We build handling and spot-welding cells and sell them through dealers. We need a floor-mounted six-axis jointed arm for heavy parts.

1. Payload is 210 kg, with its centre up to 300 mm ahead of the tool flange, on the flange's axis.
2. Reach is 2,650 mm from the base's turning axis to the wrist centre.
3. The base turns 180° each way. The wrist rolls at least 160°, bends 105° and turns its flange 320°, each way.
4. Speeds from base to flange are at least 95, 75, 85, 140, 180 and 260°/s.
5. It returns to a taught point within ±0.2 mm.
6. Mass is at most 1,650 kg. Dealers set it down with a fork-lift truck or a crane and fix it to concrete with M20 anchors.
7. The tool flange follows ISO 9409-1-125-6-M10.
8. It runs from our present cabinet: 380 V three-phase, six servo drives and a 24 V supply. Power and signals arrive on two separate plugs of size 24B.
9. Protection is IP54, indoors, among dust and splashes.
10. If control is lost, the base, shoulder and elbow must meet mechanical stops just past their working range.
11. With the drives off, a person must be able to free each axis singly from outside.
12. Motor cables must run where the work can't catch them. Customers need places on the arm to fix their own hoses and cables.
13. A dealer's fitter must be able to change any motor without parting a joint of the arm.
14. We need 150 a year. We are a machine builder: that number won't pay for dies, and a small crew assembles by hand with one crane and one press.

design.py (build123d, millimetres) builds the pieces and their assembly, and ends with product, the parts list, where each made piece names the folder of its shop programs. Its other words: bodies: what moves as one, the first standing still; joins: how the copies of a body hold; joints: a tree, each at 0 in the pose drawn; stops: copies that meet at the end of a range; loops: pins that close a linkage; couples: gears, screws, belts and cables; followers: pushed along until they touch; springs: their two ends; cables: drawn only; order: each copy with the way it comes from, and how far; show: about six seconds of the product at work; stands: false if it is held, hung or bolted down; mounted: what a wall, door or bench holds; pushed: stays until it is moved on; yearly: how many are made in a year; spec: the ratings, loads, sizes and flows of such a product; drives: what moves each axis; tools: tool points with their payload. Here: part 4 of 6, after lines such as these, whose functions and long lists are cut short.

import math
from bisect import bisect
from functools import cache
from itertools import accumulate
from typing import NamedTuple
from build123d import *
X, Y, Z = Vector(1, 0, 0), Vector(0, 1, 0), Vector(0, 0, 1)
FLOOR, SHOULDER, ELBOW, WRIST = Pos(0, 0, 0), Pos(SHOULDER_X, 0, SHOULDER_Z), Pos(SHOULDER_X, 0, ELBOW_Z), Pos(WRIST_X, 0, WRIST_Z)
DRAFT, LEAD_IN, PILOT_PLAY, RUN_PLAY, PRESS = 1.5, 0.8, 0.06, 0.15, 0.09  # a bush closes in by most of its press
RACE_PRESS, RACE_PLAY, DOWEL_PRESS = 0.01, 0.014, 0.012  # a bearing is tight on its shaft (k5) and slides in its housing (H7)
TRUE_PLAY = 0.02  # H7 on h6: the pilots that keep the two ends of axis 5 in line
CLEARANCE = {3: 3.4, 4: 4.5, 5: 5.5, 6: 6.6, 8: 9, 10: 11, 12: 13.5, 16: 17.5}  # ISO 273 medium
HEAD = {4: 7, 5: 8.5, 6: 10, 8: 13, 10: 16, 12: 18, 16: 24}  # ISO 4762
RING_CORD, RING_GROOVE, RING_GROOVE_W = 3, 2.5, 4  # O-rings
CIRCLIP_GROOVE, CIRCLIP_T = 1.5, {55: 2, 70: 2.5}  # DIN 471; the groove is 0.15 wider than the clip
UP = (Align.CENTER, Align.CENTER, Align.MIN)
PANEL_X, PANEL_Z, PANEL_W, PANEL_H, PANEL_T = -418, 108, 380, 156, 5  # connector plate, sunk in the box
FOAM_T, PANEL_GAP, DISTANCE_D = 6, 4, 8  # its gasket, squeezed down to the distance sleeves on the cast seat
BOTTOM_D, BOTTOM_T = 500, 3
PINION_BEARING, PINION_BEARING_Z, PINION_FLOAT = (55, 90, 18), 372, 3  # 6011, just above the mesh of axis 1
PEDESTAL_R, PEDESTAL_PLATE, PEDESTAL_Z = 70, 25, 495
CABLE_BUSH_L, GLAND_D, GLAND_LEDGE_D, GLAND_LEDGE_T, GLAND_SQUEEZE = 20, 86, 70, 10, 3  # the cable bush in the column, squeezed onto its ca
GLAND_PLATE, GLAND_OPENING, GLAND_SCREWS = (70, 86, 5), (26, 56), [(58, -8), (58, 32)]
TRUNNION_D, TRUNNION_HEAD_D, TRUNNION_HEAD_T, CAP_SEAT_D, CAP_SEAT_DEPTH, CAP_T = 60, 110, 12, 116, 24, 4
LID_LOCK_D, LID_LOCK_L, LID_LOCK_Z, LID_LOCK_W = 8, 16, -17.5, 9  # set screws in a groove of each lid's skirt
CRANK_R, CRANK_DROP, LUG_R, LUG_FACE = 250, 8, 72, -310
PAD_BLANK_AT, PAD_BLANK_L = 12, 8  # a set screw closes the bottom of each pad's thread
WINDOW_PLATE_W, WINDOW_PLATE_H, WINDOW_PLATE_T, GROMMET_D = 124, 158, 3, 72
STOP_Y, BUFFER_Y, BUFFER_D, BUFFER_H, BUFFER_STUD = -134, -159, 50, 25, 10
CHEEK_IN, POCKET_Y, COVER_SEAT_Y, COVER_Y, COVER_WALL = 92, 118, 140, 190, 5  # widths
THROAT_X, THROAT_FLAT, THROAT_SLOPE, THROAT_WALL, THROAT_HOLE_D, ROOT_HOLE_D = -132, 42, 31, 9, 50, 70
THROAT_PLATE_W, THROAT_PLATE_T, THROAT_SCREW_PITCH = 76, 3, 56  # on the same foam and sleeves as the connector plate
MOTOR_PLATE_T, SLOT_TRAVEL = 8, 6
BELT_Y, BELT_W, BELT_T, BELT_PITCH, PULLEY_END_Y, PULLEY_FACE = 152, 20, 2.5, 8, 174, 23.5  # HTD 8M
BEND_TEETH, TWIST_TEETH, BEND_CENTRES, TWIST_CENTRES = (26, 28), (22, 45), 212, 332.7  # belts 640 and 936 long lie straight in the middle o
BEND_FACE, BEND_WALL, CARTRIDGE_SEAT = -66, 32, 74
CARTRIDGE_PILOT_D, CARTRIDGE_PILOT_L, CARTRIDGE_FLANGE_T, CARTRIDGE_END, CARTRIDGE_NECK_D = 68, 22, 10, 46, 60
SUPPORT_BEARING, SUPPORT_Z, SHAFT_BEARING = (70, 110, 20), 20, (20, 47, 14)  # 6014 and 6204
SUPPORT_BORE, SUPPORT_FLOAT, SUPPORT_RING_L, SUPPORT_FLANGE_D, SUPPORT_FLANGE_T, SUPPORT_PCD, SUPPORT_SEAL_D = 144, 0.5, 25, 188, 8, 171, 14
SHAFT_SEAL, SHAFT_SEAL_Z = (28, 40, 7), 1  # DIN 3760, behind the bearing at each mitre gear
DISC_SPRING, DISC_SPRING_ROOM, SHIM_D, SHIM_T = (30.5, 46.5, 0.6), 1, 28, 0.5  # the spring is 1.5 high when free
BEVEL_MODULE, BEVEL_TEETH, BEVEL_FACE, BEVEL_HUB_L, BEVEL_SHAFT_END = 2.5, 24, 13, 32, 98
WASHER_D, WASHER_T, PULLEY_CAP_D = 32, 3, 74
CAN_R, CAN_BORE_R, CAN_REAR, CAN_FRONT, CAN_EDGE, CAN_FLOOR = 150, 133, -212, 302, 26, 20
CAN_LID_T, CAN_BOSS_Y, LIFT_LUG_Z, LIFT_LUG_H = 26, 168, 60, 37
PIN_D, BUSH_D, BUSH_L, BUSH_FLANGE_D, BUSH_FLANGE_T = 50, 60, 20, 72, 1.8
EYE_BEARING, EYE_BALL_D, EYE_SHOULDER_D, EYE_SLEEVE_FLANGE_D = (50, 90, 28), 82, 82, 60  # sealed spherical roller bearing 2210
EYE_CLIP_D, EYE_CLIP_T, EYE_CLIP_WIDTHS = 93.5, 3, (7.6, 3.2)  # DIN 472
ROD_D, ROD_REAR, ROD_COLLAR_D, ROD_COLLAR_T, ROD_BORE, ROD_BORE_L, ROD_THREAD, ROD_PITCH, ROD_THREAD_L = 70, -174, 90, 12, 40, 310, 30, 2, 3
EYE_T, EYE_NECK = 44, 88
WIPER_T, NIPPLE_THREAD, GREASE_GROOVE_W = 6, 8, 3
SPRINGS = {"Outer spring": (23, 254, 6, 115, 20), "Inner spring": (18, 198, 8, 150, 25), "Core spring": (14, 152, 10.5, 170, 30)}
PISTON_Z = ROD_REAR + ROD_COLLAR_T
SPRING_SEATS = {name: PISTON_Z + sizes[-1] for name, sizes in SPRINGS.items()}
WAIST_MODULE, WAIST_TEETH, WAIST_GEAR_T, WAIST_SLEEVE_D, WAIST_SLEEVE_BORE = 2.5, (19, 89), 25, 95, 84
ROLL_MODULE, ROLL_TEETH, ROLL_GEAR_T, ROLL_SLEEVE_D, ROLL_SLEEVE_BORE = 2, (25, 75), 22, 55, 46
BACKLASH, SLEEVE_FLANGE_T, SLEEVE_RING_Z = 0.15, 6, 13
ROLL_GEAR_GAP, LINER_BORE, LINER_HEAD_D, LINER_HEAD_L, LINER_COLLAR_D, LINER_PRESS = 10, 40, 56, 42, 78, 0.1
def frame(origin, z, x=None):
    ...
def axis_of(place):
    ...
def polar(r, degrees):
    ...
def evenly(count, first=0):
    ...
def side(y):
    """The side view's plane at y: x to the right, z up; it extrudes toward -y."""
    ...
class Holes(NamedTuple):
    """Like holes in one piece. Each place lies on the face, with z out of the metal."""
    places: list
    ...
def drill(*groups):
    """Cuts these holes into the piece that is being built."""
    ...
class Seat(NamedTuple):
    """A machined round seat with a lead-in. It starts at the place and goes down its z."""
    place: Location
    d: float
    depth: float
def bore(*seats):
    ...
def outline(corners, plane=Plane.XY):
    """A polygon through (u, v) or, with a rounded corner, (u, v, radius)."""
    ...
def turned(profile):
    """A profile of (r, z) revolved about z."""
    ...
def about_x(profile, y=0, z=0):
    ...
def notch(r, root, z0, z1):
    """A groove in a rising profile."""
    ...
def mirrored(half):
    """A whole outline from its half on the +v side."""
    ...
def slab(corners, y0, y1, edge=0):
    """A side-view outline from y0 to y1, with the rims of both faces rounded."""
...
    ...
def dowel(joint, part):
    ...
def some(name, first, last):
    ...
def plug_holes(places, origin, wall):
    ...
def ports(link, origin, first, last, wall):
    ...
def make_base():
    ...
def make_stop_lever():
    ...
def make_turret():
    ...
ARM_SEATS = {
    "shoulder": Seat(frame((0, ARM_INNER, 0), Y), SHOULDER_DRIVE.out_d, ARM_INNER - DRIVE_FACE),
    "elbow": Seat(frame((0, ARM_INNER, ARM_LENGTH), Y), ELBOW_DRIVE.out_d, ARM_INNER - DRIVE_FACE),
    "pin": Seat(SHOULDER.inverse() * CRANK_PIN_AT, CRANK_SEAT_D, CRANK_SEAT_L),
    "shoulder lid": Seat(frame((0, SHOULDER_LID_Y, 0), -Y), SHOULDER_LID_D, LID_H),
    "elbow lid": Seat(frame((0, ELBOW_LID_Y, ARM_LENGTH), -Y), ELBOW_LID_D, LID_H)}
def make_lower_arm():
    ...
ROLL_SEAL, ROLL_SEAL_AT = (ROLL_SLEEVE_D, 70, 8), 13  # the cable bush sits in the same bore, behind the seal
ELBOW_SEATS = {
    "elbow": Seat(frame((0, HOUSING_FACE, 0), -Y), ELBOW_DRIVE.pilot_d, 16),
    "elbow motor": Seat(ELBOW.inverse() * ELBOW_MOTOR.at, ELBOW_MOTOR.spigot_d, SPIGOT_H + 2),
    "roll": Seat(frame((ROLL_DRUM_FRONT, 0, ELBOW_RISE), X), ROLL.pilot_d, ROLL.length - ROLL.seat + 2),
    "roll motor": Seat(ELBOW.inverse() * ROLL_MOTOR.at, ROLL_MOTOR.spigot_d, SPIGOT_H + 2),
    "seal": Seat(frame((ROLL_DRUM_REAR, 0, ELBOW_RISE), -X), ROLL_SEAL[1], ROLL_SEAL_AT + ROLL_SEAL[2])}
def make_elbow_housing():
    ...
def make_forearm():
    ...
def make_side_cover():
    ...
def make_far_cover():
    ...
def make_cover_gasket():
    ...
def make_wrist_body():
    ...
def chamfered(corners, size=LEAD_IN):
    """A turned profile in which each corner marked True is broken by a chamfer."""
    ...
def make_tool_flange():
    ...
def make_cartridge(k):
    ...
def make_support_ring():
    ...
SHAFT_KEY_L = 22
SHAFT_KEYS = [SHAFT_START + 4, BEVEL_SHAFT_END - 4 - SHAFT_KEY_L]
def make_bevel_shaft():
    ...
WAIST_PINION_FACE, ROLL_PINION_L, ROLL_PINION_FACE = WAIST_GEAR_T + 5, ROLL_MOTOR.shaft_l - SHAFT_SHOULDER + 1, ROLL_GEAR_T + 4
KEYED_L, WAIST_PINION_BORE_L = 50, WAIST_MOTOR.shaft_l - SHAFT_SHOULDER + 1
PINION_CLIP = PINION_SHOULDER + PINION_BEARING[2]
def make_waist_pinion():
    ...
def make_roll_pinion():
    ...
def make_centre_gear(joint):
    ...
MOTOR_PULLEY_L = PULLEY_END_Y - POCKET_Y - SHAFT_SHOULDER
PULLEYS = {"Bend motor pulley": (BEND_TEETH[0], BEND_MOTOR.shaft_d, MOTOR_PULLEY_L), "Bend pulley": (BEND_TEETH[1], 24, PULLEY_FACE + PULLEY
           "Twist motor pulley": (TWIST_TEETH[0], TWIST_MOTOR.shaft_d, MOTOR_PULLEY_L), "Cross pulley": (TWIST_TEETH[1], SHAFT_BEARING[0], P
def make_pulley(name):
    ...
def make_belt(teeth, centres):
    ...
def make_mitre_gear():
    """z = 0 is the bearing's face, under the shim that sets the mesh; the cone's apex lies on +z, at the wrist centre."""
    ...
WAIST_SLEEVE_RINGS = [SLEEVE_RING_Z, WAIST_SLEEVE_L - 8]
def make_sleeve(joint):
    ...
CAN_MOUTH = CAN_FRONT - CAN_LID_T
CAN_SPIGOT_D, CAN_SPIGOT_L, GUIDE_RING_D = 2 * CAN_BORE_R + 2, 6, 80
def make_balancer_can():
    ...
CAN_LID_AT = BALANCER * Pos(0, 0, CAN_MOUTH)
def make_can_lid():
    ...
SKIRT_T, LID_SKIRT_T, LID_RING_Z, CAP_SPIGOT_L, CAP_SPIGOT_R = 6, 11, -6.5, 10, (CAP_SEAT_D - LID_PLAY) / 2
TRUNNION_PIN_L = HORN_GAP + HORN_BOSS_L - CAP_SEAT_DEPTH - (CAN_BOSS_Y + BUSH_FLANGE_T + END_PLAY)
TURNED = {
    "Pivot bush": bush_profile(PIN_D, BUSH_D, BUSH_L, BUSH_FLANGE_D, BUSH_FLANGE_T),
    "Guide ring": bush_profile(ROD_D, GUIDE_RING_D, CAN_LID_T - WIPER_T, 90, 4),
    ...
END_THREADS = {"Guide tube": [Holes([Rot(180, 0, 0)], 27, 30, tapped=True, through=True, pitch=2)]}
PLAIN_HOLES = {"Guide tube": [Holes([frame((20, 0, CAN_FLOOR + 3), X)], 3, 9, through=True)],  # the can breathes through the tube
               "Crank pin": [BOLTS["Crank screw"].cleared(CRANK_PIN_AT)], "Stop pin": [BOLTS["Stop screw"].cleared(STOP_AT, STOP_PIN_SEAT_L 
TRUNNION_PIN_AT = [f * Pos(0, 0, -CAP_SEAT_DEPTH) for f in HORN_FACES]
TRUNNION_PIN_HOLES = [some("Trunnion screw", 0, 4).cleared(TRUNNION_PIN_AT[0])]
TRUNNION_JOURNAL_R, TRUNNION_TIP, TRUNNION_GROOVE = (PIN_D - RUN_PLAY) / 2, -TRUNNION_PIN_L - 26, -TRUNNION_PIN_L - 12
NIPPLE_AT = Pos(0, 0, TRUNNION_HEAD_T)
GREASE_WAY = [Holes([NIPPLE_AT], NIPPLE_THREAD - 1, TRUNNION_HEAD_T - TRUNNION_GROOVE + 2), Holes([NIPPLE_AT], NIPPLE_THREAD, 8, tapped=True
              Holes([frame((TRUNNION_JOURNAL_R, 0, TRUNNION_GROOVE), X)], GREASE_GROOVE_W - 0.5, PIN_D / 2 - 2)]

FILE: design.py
TRUNNION_PIN_PROFILE = chamfered([(0, TRUNNION_HEAD_T), (TRUNNION_HEAD_D / 2, TRUNNION_HEAD_T, True), (TRUNNION_HEAD_D / 2, 0, True), ((TRUNNION_D - PILOT_PLAY) / 2, 0),
                                  ((TRUNNION_D - PILOT_PLAY) / 2, -TRUNNION_PIN_L, True), (TRUNNION_JOURNAL_R, -TRUNNION_PIN_L),
                                  *notch(TRUNNION_JOURNAL_R, PIN_D / 2 - 1, TRUNNION_GROOVE + GREASE_GROOVE_W / 2, TRUNNION_GROOVE - GREASE_GROOVE_W / 2),
                                  (TRUNNION_JOURNAL_R, TRUNNION_TIP, True), (0, TRUNNION_TIP)])


def make_turned(name):
    with BuildPart() as piece:
        revolve(outline(TURNED[name], Plane.XZ), Axis.Z)
        drill(*END_THREADS.get(name, ()), *PLAIN_HOLES.get(name, ()))
    return piece.part


def make_trunnion_pin():
    with BuildPart() as pin:
        add(turned(TRUNNION_PIN_PROFILE))
        drill(*TRUNNION_PIN_HOLES, *GREASE_WAY)
    return pin.part


EYE_NECK_W, EYE_R = 64, LUG_R
ROD_LOCK, ROD_LOCK_D, ROD_LOCK_L = frame((10 - EYE_NECK, 0, EYE_T / 2), -Y), 8, 16  # set screw on the rod's thread
EYE_HOLES = [Holes([frame((-EYE_NECK, 0, EYE_T / 2), -X)], ROD_THREAD, ROD_THREAD_L + 3, tapped=True, pitch=ROD_PITCH),
             Holes([ROD_LOCK * Pos(0, 0, EYE_NECK_W / 2)], ROD_LOCK_D, (EYE_NECK_W - ROD_THREAD) / 2 + 3, tapped=True, through=True),
             ports("eye", EYE_AT, 0, 1, EYE_R - EYE_BEARING[1] / 2 + 1)]  # grease reaches the groove of the bearing's outer ring
EYE_SEATS = {"bearing": Seat(Pos(0, 0, EYE_T), EYE_BEARING[1] - RACE_PRESS, EYE_T - EYE_BEARING_Z), "shoulder": Seat(Rot(180, 0, 0), EYE_SHOULDER_D, EYE_BEARING_Z + 1)}
EYE_CLIP_Z, EYE_CLIP_W = EYE_T - EYE_BEARING_Z, EYE_CLIP_T + 0.15


def eye_outline():
    with BuildSketch() as sketch:
        Circle(EYE_R)
        add(outline(box(-EYE_NECK, 0, -EYE_NECK_W / 2, EYE_NECK_W / 2)))
        fillet(sketch.vertices().filter_by(lambda v: -EYE_NECK + 1 < v.X < -1), 16)
    return sketch.sketch


def make_rod_eye():
    with BuildPart() as eye:
        extrude(eye_outline(), amount=EYE_T)
        bore(*EYE_SEATS.values())
        add(ring_groove(0, EYE_CLIP_D / 2, EYE_CLIP_Z, EYE_CLIP_Z + EYE_CLIP_W), mode=Mode.SUBTRACT)
        drill(*EYE_HOLES)
    return eye.part


def make_spring(name):
    (wire, outer, *_), length = SPRINGS[name], CAN_MOUTH - SPRING_SEATS[name]
    with BuildPart() as spring:
        Cylinder(outer / 2, length, align=UP)
        Cylinder(outer / 2 - wire, length, align=UP, mode=Mode.SUBTRACT)
    return spring.part

# ======================================================================== plates
def plate(shape, thick, *holes):
    """A flat piece on z = 0, with its round holes."""
    with BuildPart() as part:
        extrude(shape, amount=thick)
        drill(*holes)
    return part.part


def disc(d, hole_d=0):
    with BuildSketch() as sketch:
        Circle(d / 2)
        if hole_d:
            Circle(hole_d / 2, mode=Mode.SUBTRACT)
    return sketch.sketch


def make_end_washer():
    return plate(disc(WASHER_D, CLEARANCE[8]), WASHER_T)


def make_pulley_cap():
    return plate(disc(PULLEY_CAP_D, CLEARANCE[8]), WASHER_T)


BOTTOM_HOLES = [BOLTS["Bottom screw"].cleared(BOTTOM), plug_holes(BREATHERS[3:4], BOTTOM, BOTTOM_T)]


def make_bottom_plate():
    return plate(disc(BOTTOM_D), BOTTOM_T, *BOTTOM_HOLES)


def throat_outline(screw_d, hole_d=0):
    with BuildSketch() as blank:
        RectangleRounded(THROAT_PLATE_W, THROAT_PLATE_W, 8)
        if hole_d:
            Circle(hole_d / 2, mode=Mode.SUBTRACT)
        with GridLocations(THROAT_SCREW_PITCH, THROAT_SCREW_PITCH, 2, 2):
            Circle(screw_d / 2, mode=Mode.SUBTRACT)
    return blank.sketch


def make_throat_plate():
    return plate(throat_outline(CLEARANCE[5]), THROAT_PLATE_T)


def make_throat_gasket():
    return plate(throat_outline(DISTANCE_D, THROAT_HOLE_D), FOAM_T)


def make_gland_plate():
    """One of two halves, which close round the harness."""
    (length, width, thick), (deep, wide) = GLAND_PLATE, GLAND_OPENING
    return plate(outline(mirrored([(deep, wide / 2, 8), (0.5, wide / 2, 2), (0.5, width / 2, 2), (length, width / 2, 8)])), thick, some("Gland screw", 0, 2).cleared(GLAND_PLATES[0]))


def make_window_plate():
    with BuildSketch() as blank:
        RectangleRounded(WINDOW_PLATE_W, WINDOW_PLATE_H, 10)
        Circle(GROMMET_D / 2, mode=Mode.SUBTRACT)
    return plate(blank.sketch, WINDOW_PLATE_T, some("Window screw", 0, 4).cleared(WINDOW_PLATES[0]))


MOTOR_PLATES = {"Bend": (BEND_MOTOR, BEND_PLATE_SLOTS, box(-66, 66, -85, 85, 6), frame(BEND_MOTOR.at.position, -Y, X)),
                "Twist": (TWIST_MOTOR, TWIST_PLATE_SLOTS, mirrored([(-52, 38, 8), (-27, 71, 8), (54, 71, 6)]), frame(TWIST_MOTOR.at.position, Y, X))}


def motor_plate_outline(joint):
    motor, slots, corners, _ = MOTOR_PLATES[joint]
    with BuildSketch() as blank:
        add(outline(corners))
        Circle(motor.spigot_d / 2 + 0.2, mode=Mode.SUBTRACT)
        with Locations(*slots):
            SlotCenterToCenter(SLOT_TRAVEL, CLEARANCE[6], mode=Mode.SUBTRACT)
    return blank.sketch


def motor_plate_holes(joint):
    return BOLTS[joint + " motor screw"].tapped(MOTOR_PLATES[joint][3], MOTOR_PLATE_T)


def make_motor_plate(joint):
    return plate(motor_plate_outline(joint), MOTOR_PLATE_T, motor_plate_holes(joint))


BUTTON_THREAD, SPACER_THREAD = 12, 3
PANEL_SCREWS = [(PANEL.inverse() * p).position + Z * PANEL_GAP for p in BOLTS["Panel screw"].places]
PANEL_TAPPED = [BOLTS["Inlet screw"].tapped(PANEL, PANEL_T),
                Holes([Pos(BOARD_X + x, BOARD_Y + y, PANEL_T) for x, y in BOARD_HOLES], SPACER_THREAD, PANEL_T, tapped=True, through=True)]


def panel_outline():
    with BuildSketch() as blank:
        RectangleRounded(PANEL_W, PANEL_H, 8)
        for x, y, _, _, w, h in (POWER_INLET, SIGNAL_INLET):
            with Locations((x, y)):
                RectangleRounded(w, h, 2, mode=Mode.SUBTRACT)
        with Locations(*BUTTONS):
            Circle(BUTTON_THREAD / 2 + 0.15, mode=Mode.SUBTRACT)
        with Locations(KEY_SWITCH):
            Circle(KEY_SWITCH_THREAD / 2 + 0.15, mode=Mode.SUBTRACT)
        with Locations(EARTH):
            Circle(CLEARANCE[6] / 2, mode=Mode.SUBTRACT)
        with Locations(*PANEL_SCREWS):
            Circle(CLEARANCE[5] / 2, mode=Mode.SUBTRACT)
    return blank.sketch


def make_connector_plate():
    return plate(panel_outline(), PANEL_T, *PANEL_TAPPED)


def make_panel_gasket():
    with BuildSketch() as blank:
        RectangleRounded(PANEL_W, PANEL_H, 8)
        RectangleRounded(PANEL_W - 46, PANEL_H - 30, 8, mode=Mode.SUBTRACT)
        with Locations(*PANEL_SCREWS):
            Circle(DISTANCE_D / 2, mode=Mode.SUBTRACT)
    return plate(blank.sketch, FOAM_T)


def make_harness_clamp(h):
    t, w = CLAMP_T, CLAMP_W / 2
    under = [(CLAMP_L / 2, 0), (w, 0, 2 * t), (w, h, t)]
    over = [(w + t, h + t, 2 * t), (w + t, t, t), (CLAMP_L / 2, t)]
    flip = lambda corners: [(-c[0], *c[1:]) for c in corners[::-1]]
    with BuildPart() as clamp:
        extrude(outline(under + flip(under) + flip(over) + over, Plane.XZ), amount=CLAMP_B / 2, both=True)
        drill(some("Clamp screw", 0, 2).cleared(CLAMPS[0]))
    return clamp.part


def make_brake_board():
    with BuildPart() as board:
        with BuildSketch():
            Rectangle(BOARD_W, BOARD_H)
            with Locations(*BOARD_HOLES):
                Circle(BOARD_HOLE_D / 2, mode=Mode.SUBTRACT)
            with Locations(CELL_AT), Locations(*CELL_PEGS):
                Circle(CELL_PEG_D / 2, mode=Mode.SUBTRACT)
        extrude(amount=BOARD_T)
    return board.part


# ======================================================================== bought: servo motors
def motor_rooms(m):
    """Radius of the rotor's room, where it starts and ends, where the brake starts, and the journal's radius."""
    return round(0.3 * m.size), 25, m.body - 12, m.body - 12 - m.size // 4, m.shaft_d / 2 + 2.5


def ring_groove(r0, r1, z0, z1):
    return turned(box(r0, r1, z0, z1))


def socket_shape(m, kind):
    r = PLUG_SIZES[m.plug(kind)].d / 2
    with BuildPart() as socket:
        add(block(box(-r - 2, r + 2, -r - 2, r + 2, 3), -8, 0, draft=0))
        Cylinder(r, SOCKET_H, align=UP)
    return m.socket(kind) * socket.part


def socket_threads(m, on_body):
    return [t for kind in LEAD_D if (m.socket(kind).position.Z < m.body) == on_body for plug in [PLUG_SIZES[m.plug(kind)]]
            for t in Holes([m.socket(kind) * Pos(0, 0, SOCKET_H)], plug.d, SOCKET_H - 2, pitch=plug.pitch).threads(male=True)]


def motor_ring(m):
    return round(m.spigot_d) + 7


@cache
def make_motor_stator(m):
    room, start, end, _, journal = motor_rooms(m)
    with BuildPart() as stator:
        add([block(box(-m.size / 2, m.size / 2, -m.size / 2, m.size / 2, m.size // 10), 0, m.flange, draft=0),
             block([(*polar((m.size / 2 - 1) / math.cos(math.pi / 8), a), 6) for a in evenly(8, 22.5)], m.flange, m.body, draft=0),
             turned(chamfered([(0, 0), ((m.spigot_d - PILOT_PLAY) / 2, 0), ((m.spigot_d - PILOT_PLAY) / 2, -SPIGOT_H, True), (0, -SPIGOT_H)]))])
        with BuildSketch(Plane.XY.offset(m.flange)):  # a flute behind each flange screw
            with PolarLocations(m.size / 2 - 1 + m.size * (FLUTE_R - FLUTE_DEPTH), 4, start_angle=45):
                Circle(m.size * FLUTE_R)
        extrude(amount=m.body - m.flange, mode=Mode.SUBTRACT)
        if m.power_z < m.body:
            add([socket_shape(m, "Power"), m.socket("Power") * block(box(-SOCKET_PAD / 2, SOCKET_PAD / 2, -SOCKET_PAD / 2, SOCKET_PAD / 2, 3), -8, 0, draft=0)])
            add(ring_groove(motor_ring(m) / 2 - 0.5, motor_ring(m) / 2 + RING_GROOVE_W - 0.5, 0, RING_GROOVE), mode=Mode.SUBTRACT)
        add(turned([(0, -SPIGOT_H), (journal + 0.04, -SPIGOT_H), (journal + 0.04, start), (room, start), (room, end), (journal + 0.04, end), (journal + 0.04, m.body), (0, m.body)]), mode=Mode.SUBTRACT)
        drill(m.bolts.cleared(m.at))
    return stator.part


def tip_hole(m):
    return Holes([Pos(0, 0, -m.shaft_l) * Rot(180, 0, 0)], 10 if m.shaft_d > 30 else 8, 22, tapped=True)


@cache
def make_motor_rotor(m):
    room, start, end, brake, journal = motor_rooms(m)
    shaft = (m.shaft_d - 0.02) / 2
    with BuildPart() as rotor:
        add(turned(chamfered([(0, -m.shaft_l), (shaft, -m.shaft_l, True), (shaft, -SHAFT_SHOULDER), (journal, -SHAFT_SHOULDER), (journal, start + 0.2), (room - 1, start + 0.2), (room - 1, brake - 14),
                              (journal, brake - 14), (journal, brake - 5), (room - 3, brake - 5), (room - 3, brake - 0.2), (journal, brake - 0.2), (journal, m.body), (5, m.body), (5, m.body + 16), (0, m.body + 16)])))
        add(key(m.shaft_d, -SHAFT_SHOULDER - min(KEYED_L, m.shaft_l - SHAFT_SHOULDER) + 3, -SHAFT_SHOULDER - 3))
        drill(tip_hole(m))
    return rotor.part


@cache
def make_motor_brake(m):
    room, _, end, brake, journal = motor_rooms(m)
    return turned(box(journal + 2, room, brake, end))


@cache
def make_motor_encoder(m):
    r, top = m.bell_d / 2, m.body + m.bell
    with BuildPart() as encoder:
        add(turned([(5.1, m.body + 2), (22, m.body + 2), (22, m.body + 26), (r - 9, m.body + 26), (r - 9, m.body), (r, m.body), (r, top, 7), (0, top), (0, m.body + 18), (5.1, m.body + 18)]))
        add([socket_shape(m, kind) for kind in LEAD_D if m.socket(kind).position.Z > m.body])
        if m.power_z < m.body:
            add(frame((r, 0, m.body + m.bell / 2), X, Z) * block(box(2 - m.bell / 2, m.bell / 2 - 1, 2 - SOCKET_PAD / 2, SOCKET_PAD / 2 - 2, 3), -8, 0, draft=0))
    return encoder.part


def make_plug(name):
    size = PLUG_SIZES[name]
    r = size.d / 2
    with BuildPart() as plug:
        add(turned([(r, 2), (r + 3, 2), (r + 3, size.high, 3), (0, size.high), (0, SOCKET_H), (r, SOCKET_H)]))
        add(about_x([(0, 0), (r - 3, 0), (r - 3, size.outlet_l, 1), (0, size.outlet_l)], z=size.outlet_z))
    return plug.part


# each motor, the link that carries it, and the way in which its two leads leave
MOTORS = {"Waist": (WAIST_MOTOR, "turret", X), "Shoulder": (SHOULDER_MOTOR, "turret", -X), "Elbow": (ELBOW_MOTOR, "elbow housing", -X),
          "Roll": (ROLL_MOTOR, "elbow housing", -Z), "Bend": (BEND_MOTOR, "forearm", -X), "Twist": (TWIST_MOTOR, "forearm", Z)}
PLUGS = {kind: [frame((m.at * m.socket(kind)).position, axis_of(m.at * m.socket(kind)), way) for m, _, way in MOTORS.values()] for kind in LEAD_D}
PLUGS["Encoder"][list(MOTORS).index("Roll")] *= Rot(0, 0, 50)  # turned toward the drum, so that its lead lies along the motor
MAIN_MOTORS = [WAIST_MOTOR.at, ELBOW_MOTOR.at]


# ======================================================================== bought: reducers
SEAL_W, LIP_GRIP, CARRIER_LIP, SCREW_RING_D = 6, 0.75, 5, 18
CASE_HOLES = {joint: [BOLTS[joint + " case screw"].cleared(r.at, r.seat - r.front if joint in ("Waist", "Roll", "Twist") else 0), dowel(joint, "case").tight(r.at)] for joint, r in REDUCERS.items()}
CASE_HOLES["Waist"] += [ports("Waist", WAIST.at, 0, 1, (WAIST.flange_d - WAIST.journal_d) / 2)]
CASE_HOLES["Bend"] += [ports("Bend", BEND.at, 0, 2, 18),
                       Holes([Rot(0, 0, a) * frame((BEND_PORT_PCD / 2, 0, BEND.seat - 15), X) for a in BEND_PORT_ANGLES], 5, (BEND_PORT_PCD - BEND.journal_d) / 2)]
CARRIER_HOLES = {"Waist": [BOLTS["Waist output screw"].cleared(WAIST.at), BOLTS["Waist sleeve screw"].tapped(WAIST.at)],
                 "Shoulder": [BOLTS["Shoulder output screw"].tapped(SHOULDER_DRIVE.at)], "Elbow": [BOLTS["Elbow output screw"].tapped(ELBOW_DRIVE.at)],
                 "Roll": [BOLTS["Roll output screw"].cleared(ROLL.at, ROLL.length), BOLTS["Roll sleeve screw"].tapped(ROLL.at)],
                 "Bend": [BOLTS["Bend output screw"].cleared(BEND.at, BEND.length)], "Twist": [BOLTS["Flange screw"].tapped(TWIST.at)]}
INPUT_HOLES = {"Waist": [BOLTS["Waist gear screw"].tapped(WAIST.at)], "Roll": [BOLTS["Roll gear screw"].tapped(ROLL.at)], "Bend": [BOLTS["Bend input screw"].tapped(BEND.at)]}


def input_gear(joint, hub_end, shaft_d, gear_d, hub_d):
    """The profile of an input gear that is keyed on a shaft and drawn up by one screw, and of its room in the carrier."""
    r, screw = REDUCERS[joint], BOLTS[joint + " input screw"]
    tip = (r.at.inverse() * screw.places[0]).position.Z
    seat, hole, end = tip - screw.grip, CLEARANCE[screw.size] / 2, (r.at.inverse() * hub_end).position.Z
    gear = [(hole, seat), (gear_d / 2, seat), (gear_d / 2, tip - 10), (hub_d / 2, tip - 10), (hub_d / 2, end - 3), (shaft_d / 2 + 4, end - 3), (shaft_d / 2 + 4, end), (shaft_d / 2, end), (shaft_d / 2, tip - 1), (hole, tip - 1)]
    room = [(0, 0), (gear_d / 2 + 0.1, 0), (gear_d / 2 + 0.1, tip - 11), (hub_d / 2 + 1, tip - 11), (hub_d / 2 + 1, end), (0, end)]
    return gear, room, keyway(shaft_d, tip - 1, end)


def input_tube(d, sleeve_d, gear_bore, seat, inner_end, r):
    """The same for a hollow input that carries the centre gear at z = seat."""
    way, bore_r, pilot = math.copysign(1, seat - inner_end), sleeve_d / 2 + 1.5, (gear_bore - PILOT_PLAY) / 2
    collar = lambda play: [(d / 2 + 3 + play, inner_end - way * play), (d / 2 + 3 + play, inner_end + way * (8 + play)), (d / 2 + play, inner_end + way * (8 + play)), (d / 2 + play, seat)]
    far = r.length if way < 0 else 0
    return ([(bore_r, inner_end), *collar(0), (pilot, seat), (pilot, seat + way * GEAR_PILOT_L), (bore_r, seat + way * GEAR_PILOT_L)],
            [(0, far), (sleeve_d / 2 + 0.05, far), (sleeve_d / 2 + 0.05, inner_end - way * 0.1), *collar(0.1), (0, seat)], None)


def input_shaft(r, shoulder, tip):
    """The same for a solid input in bearings of its own."""
    stub = lambda play: [(0, 24 - play), (19 + play, 24 - play), (19 + play, 34 + play), (16 + play, 34 + play), (16 + play, shoulder)]
    return stub(0) + [(11.99, shoulder), (11.99, tip), (0, tip)], stub(0.1) + [(0, shoulder)], None


@cache
def reducer_input(joint):
    return {"Waist": lambda: input_tube(WAIST_TUBE_D, WAIST_SLEEVE_D, WAIST_GEAR_BORE, -4, 84, WAIST),
            "Shoulder": lambda: input_gear(joint, SHOULDER_MOTOR.hub, SHOULDER_MOTOR.shaft_d, 40, 55),
            "Elbow": lambda: input_gear(joint, ELBOW_MOTOR.hub, ELBOW_MOTOR.shaft_d, 36, 55),
            "Roll": lambda: input_tube(ROLL_TUBE_D, ROLL_SLEEVE_D, ROLL_GEAR_BORE, ROLL.length + ROLL_GEAR_GAP, 20, ROLL),
            "Bend": lambda: input_shaft(BEND, BEND.length + 2, PULLEY_END_Y + BEND_FACE - 1),
            "Twist": lambda: input_gear(joint, CARTRIDGES[0] * Pos(0, 0, CARTRIDGE_END), SHAFT_BEARING[0], 22, 34)}[joint]()


def bearing_places(r):
    return [r.at * Pos(0, 0, z) for z in (r.head + 1 + SEAL_W + 0.1, r.length - CARRIER_LIP - r.bearing_w - 0.1)]


def case_ring(r):
    """Bore and height of the O-ring on the spigot that goes into the casting."""
    return (r.front_d - 2 * RING_GROOVE, r.front - 8) if r is BEND else (r.pilot_d - 2 * RING_GROOVE, r.seat + 6)


def face_rings(joint):
    """Bores of the O-rings on the output face: one outside the screws and, where grease stands in the middle, one inside them."""
    inner = {"Shoulder": 207, "Elbow": 145, "Roll": 101, "Bend": 78, "Twist": 31}
    return {f"{joint} face ring": REDUCERS[joint].out_d - 17} | ({f"{joint} centre ring": inner[joint]} if joint in inner else {})


def make_reducer_case(joint):
    r = REDUCERS[joint]
    start, race, land = r.head + 1, r.race_d / 2, r.journal_d / 2 + 2
    first, second = [(r.at.inverse() * p).position.Z for p in bearing_places(r)]
    body, pilot = (r.front_d - PILOT_PLAY) / 2, (r.pilot_d - PILOT_PLAY) / 2
    front = [(body, start, True), (body, r.front), (r.flange_d / 2, r.front, True)] if r.front > start + 1 else [(r.flange_d / 2, r.front, True)]
    ring_d, ring_z = case_ring(r)
    with BuildPart() as case:
        add(turned(chamfered([(race, min(start, r.front) if len(front) > 1 else r.front), *front, (r.flange_d / 2, r.seat, True), (pilot, r.seat), (pilot, r.length, True), (race, r.length),
                              (race, second), (land, second), (land, first + r.bearing_w), (race, first + r.bearing_w)])))
        add(ring_groove(ring_d / 2, ring_d / 2 + 3, ring_z - RING_GROOVE_W / 2, ring_z + RING_GROOVE_W / 2), mode=Mode.SUBTRACT)
        if r is WAIST:  # ribs between the bolt pockets
            with PolarLocations(0, 16):
                add(block(box(body - 3, r.flange_d / 2 - 0.6, -15, 15, 2), r.front - 31, r.front, draft=0))
        drill(*CASE_HOLES[joint])
    return case.part


def make_reducer_carrier(joint):
    r = REDUCERS[joint]
    journal, lip, out = (r.journal_d - 0.06) / 2, (r.journal_d + r.race_d) / 4, (r.out_d - (TRUE_PLAY if r is BEND else PILOT_PLAY)) / 2
    with BuildPart() as carrier:
        add(turned(chamfered([(0, 0), (out, 0, True), (out, r.head), (lip, r.head),
                              (lip, r.head + 1 + SEAL_W), (journal, r.head + 1 + SEAL_W), (journal, r.length - CARRIER_LIP), (lip, r.length - CARRIER_LIP), (lip, r.length), (0, r.length)])))
        add(turned(reducer_input(joint)[1]), mode=Mode.SUBTRACT)
        add([ring_groove(d / 2 - 0.5, d / 2 + RING_GROOVE_W - 0.5, 0, RING_GROOVE) for d in face_rings(joint).values()], mode=Mode.SUBTRACT)
        if r is WAIST:  # an O-ring round each screw keeps the grease out of its hole
            add([r.at.inverse() * p * ring_groove(0, SCREW_RING_D / 2 + RING_GROOVE_W - 0.5, 0, RING_GROOVE) for p in BOLTS["Waist output screw"].places], mode=Mode.SUBTRACT)
        drill(*CARRIER_HOLES[joint], dowel(joint, "output").tight(r.at))
    return carrier.part


def make_reducer_input(joint):
    profile, _, slot = reducer_input(joint)
    with BuildPart() as gear:
        add(turned(profile))
        if slot:
            add(slot, mode=Mode.SUBTRACT)
        if joint == "Bend":
            add(key(24, BEND.length + 4, PULLEY_END_Y + BEND_FACE - 3))
        drill(*INPUT_HOLES.get(joint, ()))
    return gear.part


@cache
def make_main_bearing(r):
    return turned(chamfered([(r.journal_d / 2, 0, True), (r.race_d / 2, 0, True), (r.race_d / 2, r.bearing_w, True), (r.journal_d / 2, r.bearing_w, True)]))


def lip_seal(bore_d, d, width):
    r0, r1, grip = bore_d / 2, d / 2, LIP_GRIP
    return turned([(r0 - grip, 0), (r1, 0), (r1, width), (r1 - 1.2, width), (r1 - 1.2, 2), (r0 + 1.5, 2), (r0 + 1.5, width - 1), (r0 - grip, width - 1)])


def make_output_seal(r):
    return lip_seal((r.journal_d + r.race_d) / 2, r.race_d, SEAL_W - 1)


def seal_places(r):
    """Reducers 1 and 5 have no housing behind them, and so a second seal."""
    return [r.at * Pos(0, 0, r.head + 2)] + [r.at * Pos(0, 0, r.length) * Rot(180, 0, 0)] * (r in (WAIST, BEND))


# ======================================================================== bought: standard parts
@cache
def make_screw(standard, d, length):
    head = {"ISO4762": lambda: [(HEAD[d] / 2, 0), (HEAD[d] / 2, 0.9 * d), (0.44 * HEAD[d], d), (0, d)],
            "ISO7380": lambda: [(0.875 * d + 0.4 * (d == 5), 0), (0.875 * d + 0.4 * (d == 5), 0.08 * d), (0.72 * d, 0.34 * d), (0.38 * d, 0.55 * d), (0, 0.55 * d)],
            "ISO7045": lambda: [(2.8, 0), (2.8, 1.1), (1.6, 2.4), (0, 2.4)]}[standard]()
    with BuildPart() as screw:
        add(turned([(0, -length), (d / 2 - 0.6, -length), (d / 2, 0.6 - length), (d / 2, 0), *head]))
        with BuildSketch(Plane.XY.offset(head[-1][1])):
            RegularPolygon(0.4 * d if standard == "ISO4762" else 0.3 * d, 6, major_radius=False)
        extrude(amount=-0.55 * head[-1][1], mode=Mode.SUBTRACT)
    return screw.part


def screws(name):
    joint = BOLTS[name]
    return [p * make_screw(joint.standard, joint.size, joint.length) for p in joint.heads()]


@cache
def make_o_ring(bore_d):
    with BuildPart() as ring:
        Torus((bore_d + RING_CORD) / 2, RING_CORD / 2)
    return ring.part


RING_PROUD = RING_GROOVE - RING_CORD / 2
O_RINGS = {**{name: (d, [r.at * Pos(0, 0, RING_PROUD)]) for joint, r in REDUCERS.items() for name, d in face_rings(joint).items()},
           **{f"{joint} case ring": (case_ring(r)[0], [r.at * Pos(0, 0, case_ring(r)[1])]) for joint, r in REDUCERS.items()},
           "Waist screw ring": (SCREW_RING_D, [p * Pos(0, 0, RING_PROUD) for p in BOLTS["Waist output screw"].places]),
           "Main motor ring": (motor_ring(WAIST_MOTOR), [m.at * Pos(0, 0, RING_PROUD) for m in (WAIST_MOTOR, SHOULDER_MOTOR, ELBOW_MOTOR)]),
           "Roll motor ring": (motor_ring(ROLL_MOTOR), [ROLL_MOTOR.at * Pos(0, 0, RING_PROUD)]),
           "Waist sleeve ring": (WAIST_SLEEVE_D - 2 * RING_GROOVE, [WAIST_SLEEVE_AT * Pos(0, 0, z) for z in WAIST_SLEEVE_RINGS]),
           "Roll sleeve ring": (ROLL_SLEEVE_D - 2 * RING_GROOVE, [ROLL_SLEEVE_AT * Pos(0, 0, SLEEVE_RING_Z)]),
           "Cartridge ring": (CARTRIDGE_PILOT_D - 2 * RING_GROOVE, [c * Pos(0, 0, -CARTRIDGE_PILOT_L / 2) for c in CARTRIDGES]),
           "Support face ring": (SUPPORT_SEAL_D, [SUPPORT_RING_AT * Pos(0, 0, RING_PROUD)]),
           "Cap ring": (CAP_SEAT_D - 2 * RING_GROOVE, [f * Pos(0, 0, -CAP_SPIGOT_L / 2) for f in HORN_FACES]),
           **{f"{hub} lid ring": (seat.d - 2 * RING_GROOVE, [SHOULDER * seat.place * Pos(0, 0, LID_RING_Z)]) for hub in ("Shoulder", "Elbow") for seat in [ARM_SEATS[hub.lower() + " lid"]]}}


def o_rings(name):
    bore_d, places = O_RINGS[name]
    return [p * make_o_ring(bore_d) for p in places]


@cache
def make_bearing_ring(sizes, inner):
    bore_d, d, width = sizes
    parting, ball = (bore_d + 0.32 * (d - bore_d)) / 2, 0.14 * (d - bore_d)
    with BuildPart() as ring:
        add(turned(box(bore_d / 2, parting, 0, width) if inner else box(parting + 0.05, d / 2, 0, width)))
        with Locations((0, 0, width / 2)):
            Torus((bore_d + d) / 4, ball + 0.05 if inner else ball, mode=Mode.SUBTRACT if inner else Mode.ADD)
    return ring.part


SHAFT_BEARINGS = [c * Pos(0, 0, z) for c in CARTRIDGES for z in (-CARTRIDGE_PILOT_L, CARTRIDGE_END - SHAFT_BEARING[2])]
SUPPORT_AT = CARTRIDGES[1] * Pos(0, 0, SUPPORT_Z)


def make_eye_bearing_ring(inner):
    bore_d, d, width = EYE_BEARING
    with BuildPart() as ring:
        add(turned(box(bore_d / 2, d / 2, 0, width)))
        with Locations((0, 0, width / 2)):
            Sphere(EYE_BALL_D / 2 - 0.04 * inner, mode=Mode.INTERSECT if inner else Mode.SUBTRACT)
    return ring.part


def make_eye_circlip():
    back, tip = EYE_CLIP_WIDTHS
    with BuildPart() as clip:
        with BuildSketch():
            Circle(EYE_CLIP_D / 2)
            with Locations(((back - tip) / 2, 0)):
                Circle((EYE_CLIP_D - back - tip) / 2, mode=Mode.SUBTRACT)
            with Locations((EYE_CLIP_D / 2, 0)):
                Rectangle(EYE_CLIP_D / 2, 20, mode=Mode.SUBTRACT)
        extrude(amount=EYE_CLIP_T)
    return clip.part


def make_circlip(d):
    with BuildPart() as clip:
        add(turned(box(d / 2 - CIRCLIP_GROOVE, d / 2 + 4.5, 0, CIRCLIP_T[d])))
        add(block(box(0, d, -3, 3), -1, 4, draft=0), mode=Mode.SUBTRACT)
    return clip.part

def make_disc_spring():
    (bore_d, d, thick), high = DISC_SPRING, DISC_SPRING_ROOM + 0.2
    return turned([(bore_d / 2, 0), (d / 2, high - thick), (d / 2, high), (bore_d / 2, thick)])


def dowels(name):
    d, length = DOWEL_SIZES[name]
    pin = turned(chamfered([(0, 0), (d / 2, 0, True), (d / 2, length, True), (0, length)], 1))
    return [dowel(joint, part).place * Pos(0, 0, -length / 2) * pin for joint in REDUCERS if dowel_kind(joint) == name for part in ("case", "output")]


def hexagon(across, z0, z1):
    return block([polar(across / math.sqrt(3), a) for a in evenly(6)], z0, z1, draft=0)


def make_nut(d, across, high):
    with BuildPart() as nut:
        add(hexagon(across, 0, high))
        Cylinder(d / 2, high, align=UP, mode=Mode.SUBTRACT)
    return nut.part


def make_screw_plug(d, length, way_d=0):
    """A flush plug with a hexagon socket; a breather has a way through it."""
    with BuildPart() as plug:
        add(turned(chamfered([(way_d / 2, -length), (d / 2, -length, True), (d / 2, 0, True), (way_d / 2, 0)], 0.5)))
        add(hexagon(d // 2, -length / 2, 0), mode=Mode.SUBTRACT)
    return plug.part


def make_grease_nipple():
    with BuildPart() as nipple:
        add([hexagon(9, 0, 3), turned(box(0, NIPPLE_THREAD / 2, -6, 0))])
        add(turned([(0, 1), (2.5, 3), (0, 3)]), mode=Mode.SUBTRACT)
    return nipple.part


def make_set_screw(d, length):
    with BuildPart() as screw:
        add(turned(chamfered([(0, -length), (d / 2, -length, True), (d / 2, 0, True), (0, 0)], 1)))
        add(hexagon(d / 2, -0.6 * d, 0), mode=Mode.SUBTRACT)
    return screw.part


def make_buffer():
    return turned([(0, -12), (BUFFER_STUD / 2, -12), (BUFFER_STUD / 2, 0), (BUFFER_D / 2, 0), (BUFFER_D / 2 - 1, BUFFER_H, 4), (0, BUFFER_H)])


# Grommets, liners and bushes are split, have a hole for each lead and are squeezed onto them
SLEEVE_BUSH_GRIP, LEAD_ROW, LEAD_PITCH = 10, {"Power": 4.5, "Encoder": -5.5}, 12
# each lead's place across and under the harness
ARM_LEADS = {(joint, kind): (LEAD_PITCH * (k - 1.5), v) for k, joint in enumerate(("Elbow", "Roll", "Bend", "Twist")) for kind, v in LEAD_ROW.items()}
LEAD_PLACES = ARM_LEADS | {lead: (LEAD_PITCH * (k - 1.5), -16) for k, lead in enumerate([("Shoulder", "Power"), ("Shoulder", "Encoder"), ("Waist", "Encoder"), ("Waist", "Power")])}
GROMMETS = [WINDOW_PLATES[0], WINDOW_PLATES[1] * Rot(0, 0, 180)]
WRIST_LEADS = {(joint, kind): (LEAD_PITCH * (1.5 - 2 * k - n), v) for k, (joint, v) in enumerate((("Twist", -4), ("Bend", 4))) for n, kind in enumerate(("Encoder", "Power"))}


def lead_holes(leads, at, depth):
    """The holes for these leads, in a frame whose x lies across the harness."""
    return [Holes([at * Pos(*place)], LEAD_D[kind], depth) for (_, kind), place in leads.items()]


def make_grommet():
    r, t = GROMMET_D / 2, WINDOW_PLATE_T
    with BuildPart() as grommet:
        add(turned([(0, -3), (r + 2, -3), (r + 2, 0), (r + 0.5, 0), (r + 0.5, t), (r + 5, t), (r + 5, t + 4, 2), (0, t + 4)]))
        drill(*lead_holes(ARM_LEADS, Pos(0, 0, t + 4), t + 7))
    return grommet.part


def make_clamp_liner(h, leads, way):
    """A lip stands on each side of the clamp; way -1 turns the harness over."""
    w, end = CLAMP_W / 2, CLAMP_B / 2 + 2
    with BuildPart() as liner:
        extrude(outline([(-w, 0), (w, 0), (w, h, CLAMP_T), (-w, h, CLAMP_T)], Plane.XZ), amount=CLAMP_B / 2, both=True)
        add([slab(box(-w - CLAMP_T, w + CLAMP_T, 0, h + CLAMP_T), y, y + 2) for y in (-end, CLAMP_B / 2)])
        drill(*lead_holes(leads, frame((0, -way * end, h - CLAMP_H / 2), -Y * way, X), 2 * end))
    return liner.part


def make_sleeve_bush():
    """Closes the way into the forearm from behind the elbow, and holds its four leads, which twist along the tube."""
    r, head = ROLL_SEAL[1] / 2, CABLE_BUSH_L - SLEEVE_BUSH_GRIP
    with BuildPart() as bush:
        add(turned(chamfered([(0, -SLEEVE_BUSH_GRIP), (r + 1, -SLEEVE_BUSH_GRIP, True), (r + 1, 0), (r - 3, 0), (r - 3, head, True), (0, head)], 2)))
        drill(*[Holes([Pos(-LEAD_ROW[kind], way * LEAD_PITCH / 2, head) for way in (-1, 1)], d, CABLE_BUSH_L) for kind, d in LEAD_D.items()])
    return bush.part


def make_column_bush():
    """Closes the top of the turret's cable column round the twelve leads; squeezed between its ledge and the gland plates, it grips them and the bore."""
    r = GLAND_D / 2
    with BuildPart() as bush:
        add(turned(chamfered([(0, -CABLE_BUSH_L), (r + 0.5, -CABLE_BUSH_L, True), (r + 0.5, GLAND_SQUEEZE, True), (0, GLAND_SQUEEZE)], 2)))
        drill(*lead_holes(LEAD_PLACES, Pos(0, 0, GLAND_SQUEEZE) * Rot(0, 0, 90), CABLE_BUSH_L + GLAND_SQUEEZE))
    return bush.part


INLET_FLANGE_T, INLET_H, INLET_DEPTH = 5, 28, 22


POWER_PINS, SIGNAL_PINS = [(-21, 12, 14, 5, 2, 5), (29, 9, 9, 4, 3, 3.5)], [(0, 6, 7, 16, 4, 1.6)]  # x, pitches, columns, rows, diameter


def make_inlet(pins):
    _, _, w, h, cut_w, cut_h = POWER_INLET
    with BuildPart() as inlet:
        add([block(box(-w / 2, w / 2, -h / 2, h / 2, 4), 0, INLET_FLANGE_T, draft=0), block(box(-cut_w / 2, cut_w / 2, -20, 20, 4), 0, INLET_H),
             block(box(-cut_w / 2 + 0.5, cut_w / 2 - 0.5, -cut_h / 2 + 0.5, cut_h / 2 - 0.5, 3), -INLET_DEPTH, 0, draft=0)])
        add(block(box(-52, 52, -15, 15, 2), 12, INLET_H + 1, draft=0), mode=Mode.SUBTRACT)
        for x, *field, d in pins:
            with Locations((x, 0)), GridLocations(*field):
                add(turned(box(0, d / 2, 11, 22)))
        drill(some("Inlet screw", 0, 4).cleared(INLETS[0]))
    return inlet.part


INLETS = [PANEL * Pos(x, y, PANEL_T) for x, y, *_ in (POWER_INLET, SIGNAL_INLET)]
BUTTON_PLACES = [PANEL * Pos(x, y, PANEL_T) for x, y in BUTTONS]
BUTTON_L = 20
SPACERS = [BOARD_AT * Pos(x, y, -SPACER_L) for x, y in BOARD_HOLES]
EARTH_AT = PANEL * Pos(*EARTH, PANEL_T)
LUG_AT = PANEL * Pos(*EARTH, -LOCK_WASHER_T - EARTH_NUT_H) * Rot(180, 0, 0)
STRAP_LUGS = [p * Pos(0, 0, LOCK_WASHER_T) for p in STRAP_ENDS]
KEY_SWITCH_AT = PANEL * Pos(*KEY_SWITCH, PANEL_T)


def make_earth_lug():
    with BuildPart() as lug:
        with BuildSketch():
            Circle(6)
            add(outline(box(-3, 3, 0, LUG_REACH)))
            Circle(3.2, mode=Mode.SUBTRACT)
        extrude(amount=LUG_T)
        with Locations((0, LUG_REACH)):
            Cylinder(3.2, LUG_BARREL_L, align=UP)
    return lug.part


def make_button():
    """Its plunger lies 3 below a guard collar."""
    return turned([(0, -BUTTON_L), (4.5, -BUTTON_L), (4.5, -14), (BUTTON_THREAD / 2, -14), (BUTTON_THREAD / 2, 0), (9, 0), (9, 9, 1), (7, 9), (7, 2.5), (5, 2.5), (5, 6, 2), (0, 6)])


def make_key_switch():
    r = KEY_SWITCH_THREAD / 2
    with BuildPart() as switch:
        add(turned([(0, -KEY_SWITCH_L), (r - 1, -KEY_SWITCH_L), (r - 1, -16), (r, -16), (r, 0), (r + 2, 0), (r + 2, 4, 1), (0, 4)]))
        add(block(box(-1, 1, -4, 4), -8, 4, draft=0), mode=Mode.SUBTRACT)
    return switch.part


def make_spacer():
    with BuildPart() as spacer:
        add([hexagon(5.5, 0, SPACER_L), turned(box(0, SPACER_THREAD / 2, -PANEL_T, 0))])
        add(turned(box(0, SPACER_THREAD / 2, SPACER_L - 8, SPACER_L)), mode=Mode.SUBTRACT)
    return spacer.part


PIVOT_BUSHES = [BALANCER * frame((0, way * CAN_BOSS_Y, 0), -Y * way) for way in (1, -1)]
END_WASHERS = [ROLL_MOTOR.hub * Pos(0, 0, ROLL_PINION_L), BEND_PULLEY_AT * Pos(0, 0, PULLEYS["Bend pulley"][2]), CROSS_PULLEY_AT * Pos(0, 0, PULLEYS["Cross pulley"][2]),
               *[b * Pos(0, 0, BEVEL_HUB_L) for b in BEVELS]]
KEYS = [c * Pos(0, 0, z) for c in CARTRIDGES for z in SHAFT_KEYS]

if __name__ == "__main__":
    cover_gasket, bevel_shaft, mitre_gear, shaft_seal, gland_plate = make_cover_gasket(), make_bevel_shaft(), make_mitre_gear(), lip_seal(*SHAFT_SEAL), make_gland_plate()
    pivot_bush, trunnion_pin, trunnion_cap, end_washer, pulley_cap = make_turned("Pivot bush"), make_trunnion_pin(), make_turned("Trunnion cap"), make_end_washer(), make_pulley_cap()
    window_plate, grommet, harness_clamp, buffer, grease_plug = make_window_plate(), make_grommet(), make_harness_clamp(CLAMP_H), make_buffer(), make_screw_plug(10, 8)
    main_plug, power_plug, encoder_plug, shaft_key = make_plug("Main power"), make_plug("Power"), make_plug("Encoder"), key(SHAFT_BEARING[0], 0, SHAFT_KEY_L)
    button, button_nut, spacer = make_button(), make_nut(BUTTON_THREAD, 18, 6), make_spacer()
    clamp_liner, earth_nut, distance_sleeve = make_clamp_liner(CLAMP_H, ARM_LEADS, -1), make_nut(6, 10, EARTH_NUT_H), plate(disc(DISTANCE_D, 5.3), PANEL_GAP)
    breather, nipple, lid_screw, pad_screw = make_screw_plug(10, 8, 0.8), make_grease_nipple(), make_set_screw(LID_LOCK_D, LID_LOCK_L), make_set_screw(8, PAD_BLANK_L)
    disc_spring, shim, earth_washer, earth_lug = make_disc_spring(), plate(disc(SHIM_D, SHAFT_BEARING[0]), SHIM_T), plate(disc(11, 6.4), LOCK_WASHER_T), make_earth_lug()
    assembly = Compound(children=[
        FLOOR * make_base(),  # Base-1
        FLOOR * make_turret(),  # Turret-1
        STOP_AT * make_stop_lever(),  # Stop lever-1
        STOP_AT * make_turned("Stop pin"),  # Stop pin-1
        SHOULDER * make_lower_arm(),  # Lower arm-1
        ELBOW * make_elbow_housing(),  # Elbow housing-1
        WRIST * make_forearm(),  # Forearm-1
        WRIST * make_wrist_body(),  # Wrist body-1
        FLANGE_AT * make_tool_flange(),  # Tool flange-1
        COVERS[0] * make_side_cover(),  # Side cover-1
        COVERS[1] * make_far_cover(),  # Far cover-1
        *[p * side(-COVER_SEAT_Y).location * cover_gasket for p in COVERS],  # Cover gasket
        SHOULDER * ARM_SEATS["shoulder lid"].place * make_turned("Shoulder lid"),  # Shoulder lid-1
        SHOULDER * ARM_SEATS["elbow lid"].place * make_turned("Elbow lid"),  # Elbow lid-1
        *[p * Pos(0, 0, LID_LOCK_L) * lid_screw for places in LID_LOCKS.values() for p in places],  # Lid set screw
        *[p * Pos(0, 0, -PAD_BLANK_AT) * pad_screw for p in PAD_THREADS],  # Pad set screw
        *[p * Pos(0, 0, -0.5) * breather for p in BREATHERS],  # Breather
        BOTTOM * make_bottom_plate(),  # Bottom plate-1
        THROAT * Pos(0, 0, (PANEL_GAP - FOAM_T) / 2) * make_throat_gasket(),  # Throat gasket-1
        THROAT_PLATE_AT * make_throat_plate(),  # Throat plate-1
        *[p * window_plate for p in WINDOW_PLATES],  # Window plate
        *[p * grommet for p in GROMMETS],  # Grommet
        *[p * harness_clamp for p in CLAMPS[:3]],  # Harness clamp
        *[p * clamp_liner for p in CLAMPS[:2]],  # Clamp liner
        CLAMPS[2] * make_clamp_liner(CLAMP_H, WRIST_LEADS, 1),  # Wrist clamp liner-1
        *[p * Pos(0, 0, -0.5) * grease_plug for p in ACCESS_HOLES],  # Access plug
        CLAMPS[3] * make_harness_clamp(BASE_CLAMP_H),  # Base clamp-1
        CLAMPS[3] * make_clamp_liner(BASE_CLAMP_H, LEAD_PLACES, 1),  # Base clamp liner-1
        Pos(0, 0, PEDESTAL_Z) * make_column_bush(),  # Column bush-1
        *[p * gland_plate for p in GLAND_PLATES],  # Gland plate
        *[p * buffer for p in BUFFERS],  # Buffer
        *[p * Pos(0, 0, -0.5) * grease_plug for places in GREASE_PORTS.values() for p in places],  # Grease plug
        BALANCER * make_balancer_can(),  # Balancer can-1
        CAN_LID_AT * make_can_lid(),  # Can lid-1
        CAN_LID_AT * make_turned("Guide ring"),  # Guide ring-1
        CAN_LID_AT * Pos(0, 0, CAN_LID_T - WIPER_T) * lip_seal(ROD_D, GUIDE_RING_D, WIPER_T),  # Rod wiper-1
        BALANCER * Pos(0, 0, CAN_REAR) * make_turned("Guide tube"),  # Guide tube-1
        BALANCER * Pos(0, 0, CAN_REAR + 1) * Rot(180, 0, 0) * make_screw_plug(27, 12, 0.8),  # Can breather-1
        BALANCER * make_turned("Rod"),  # Rod-1
        BALANCER * Pos(0, 0, ROD_REAR) * make_turned("Guide bush"),  # Guide bush-1
        BALANCER * Pos(0, 0, PISTON_Z) * make_turned("Piston"),  # Piston-1
        BALANCER * Pos(0, 0, SPRING_SEATS["Outer spring"]) * make_spring("Outer spring"),  # Outer spring-1
        BALANCER * Pos(0, 0, SPRING_SEATS["Inner spring"]) * make_spring("Inner spring"),  # Inner spring-1
        BALANCER * Pos(0, 0, SPRING_SEATS["Core spring"]) * make_spring("Core spring"),  # Core spring-1
        EYE_AT * make_rod_eye(),  # Rod eye-1
        EYE_AT * ROD_LOCK * Pos(0, 0, ROD_THREAD / 2 + ROD_LOCK_L) * make_set_screw(ROD_LOCK_D, ROD_LOCK_L),  # Rod set screw-1
        CRANK_PIN_AT * make_turned("Crank pin"),  # Crank pin-1
        CRANK_PIN_AT * make_turned("Eye sleeve"),  # Eye sleeve-1
        CRANK_PIN_AT * Pos(0, 0, CRANK_BEARING_Z) * make_eye_bearing_ring(True),  # Eye bearing inner ring-1
        EYE_AT * Pos(0, 0, EYE_BEARING_Z) * make_eye_bearing_ring(False),  # Eye bearing outer ring-1
        EYE_AT * Pos(0, 0, EYE_CLIP_Z) * make_eye_circlip(),  # Eye circlip-1
        *[p * pivot_bush for p in PIVOT_BUSHES],  # Pivot bush
        *[p * trunnion_pin for p in TRUNNION_PIN_AT],  # Trunnion pin
        *[p * NIPPLE_AT * nipple for p in TRUNNION_PIN_AT],  # Grease nipple
        *[p * trunnion_cap for p in HORN_FACES],  # Trunnion cap
        WAIST_MOTOR.hub * make_waist_pinion(),  # Waist pinion-1
        PINION_BEARING_AT * make_bearing_ring(PINION_BEARING, True),  # Pinion bearing inner ring-1
        PINION_BEARING_AT * make_bearing_ring(PINION_BEARING, False),  # Pinion bearing outer ring-1
        WAIST_MOTOR.hub * Pos(0, 0, PINION_CLIP) * make_circlip(PINION_BEARING[0]),  # Pinion circlip-1
        WAIST_GEAR_AT * make_centre_gear("Waist"),  # Waist gear-1
        WAIST_SLEEVE_AT * make_sleeve("Waist"),  # Waist sleeve-1
        ROLL_MOTOR.hub * make_roll_pinion(),  # Roll pinion-1
        ROLL_GEAR_AT * make_centre_gear("Roll"),  # Roll gear-1
        ROLL_SLEEVE_AT * make_sleeve("Roll"),  # Roll sleeve-1
        ROLL_SLEEVE_AT * make_turned("Sleeve liner"),  # Sleeve liner-1
        ELBOW * ELBOW_SEATS["seal"].place * make_sleeve_bush(),  # Sleeve bush-1
        ELBOW * ELBOW_SEATS["seal"].place * Pos(0, 0, -ROLL_SEAL_AT) * Rot(180, 0, 0) * lip_seal(*ROLL_SEAL),  # Sleeve seal-1
        MOTOR_PLATES["Bend"][3] * make_motor_plate("Bend"),  # Bend motor plate-1
        MOTOR_PLATES["Twist"][3] * make_motor_plate("Twist"),  # Twist motor plate-1
        BEND_MOTOR.hub * make_pulley("Bend motor pulley"),  # Bend motor pulley-1
        BEND_PULLEY_AT * make_pulley("Bend pulley"),  # Bend pulley-1
        TWIST_MOTOR.hub * make_pulley("Twist motor pulley"),  # Twist motor pulley-1
        CROSS_PULLEY_AT * make_pulley("Cross pulley"),  # Cross pulley-1
        WRIST * side(-BELT_Y).location * make_belt(BEND_TEETH, BEND_CENTRES),  # Bend belt-1
        WRIST * side(BELT_Y + BELT_W).location * make_belt(TWIST_TEETH, TWIST_CENTRES),  # Twist belt-1
        *[m.hub * Pos(0, 0, MOTOR_PULLEY_L) * pulley_cap for m in (BEND_MOTOR, TWIST_MOTOR)],  # Pulley cap
        *[p * end_washer for p in END_WASHERS],  # End washer
        CARTRIDGES[0] * make_cartridge(0),  # Nose cartridge-1
        CARTRIDGES[1] * make_cartridge(1),  # Bearing cartridge-1
        *[p * Pos(0, 0, SHAFT_SEAL_Z) * Rot(180, 0, 0) * shaft_seal for p in CARTRIDGES],  # Shaft seal
        SUPPORT_RING_AT * make_support_ring(),  # Support ring-1
        *[p * bevel_shaft for p in CARTRIDGES],  # Bevel shaft
        *[p * mitre_gear for p in BEVELS],  # Mitre gear
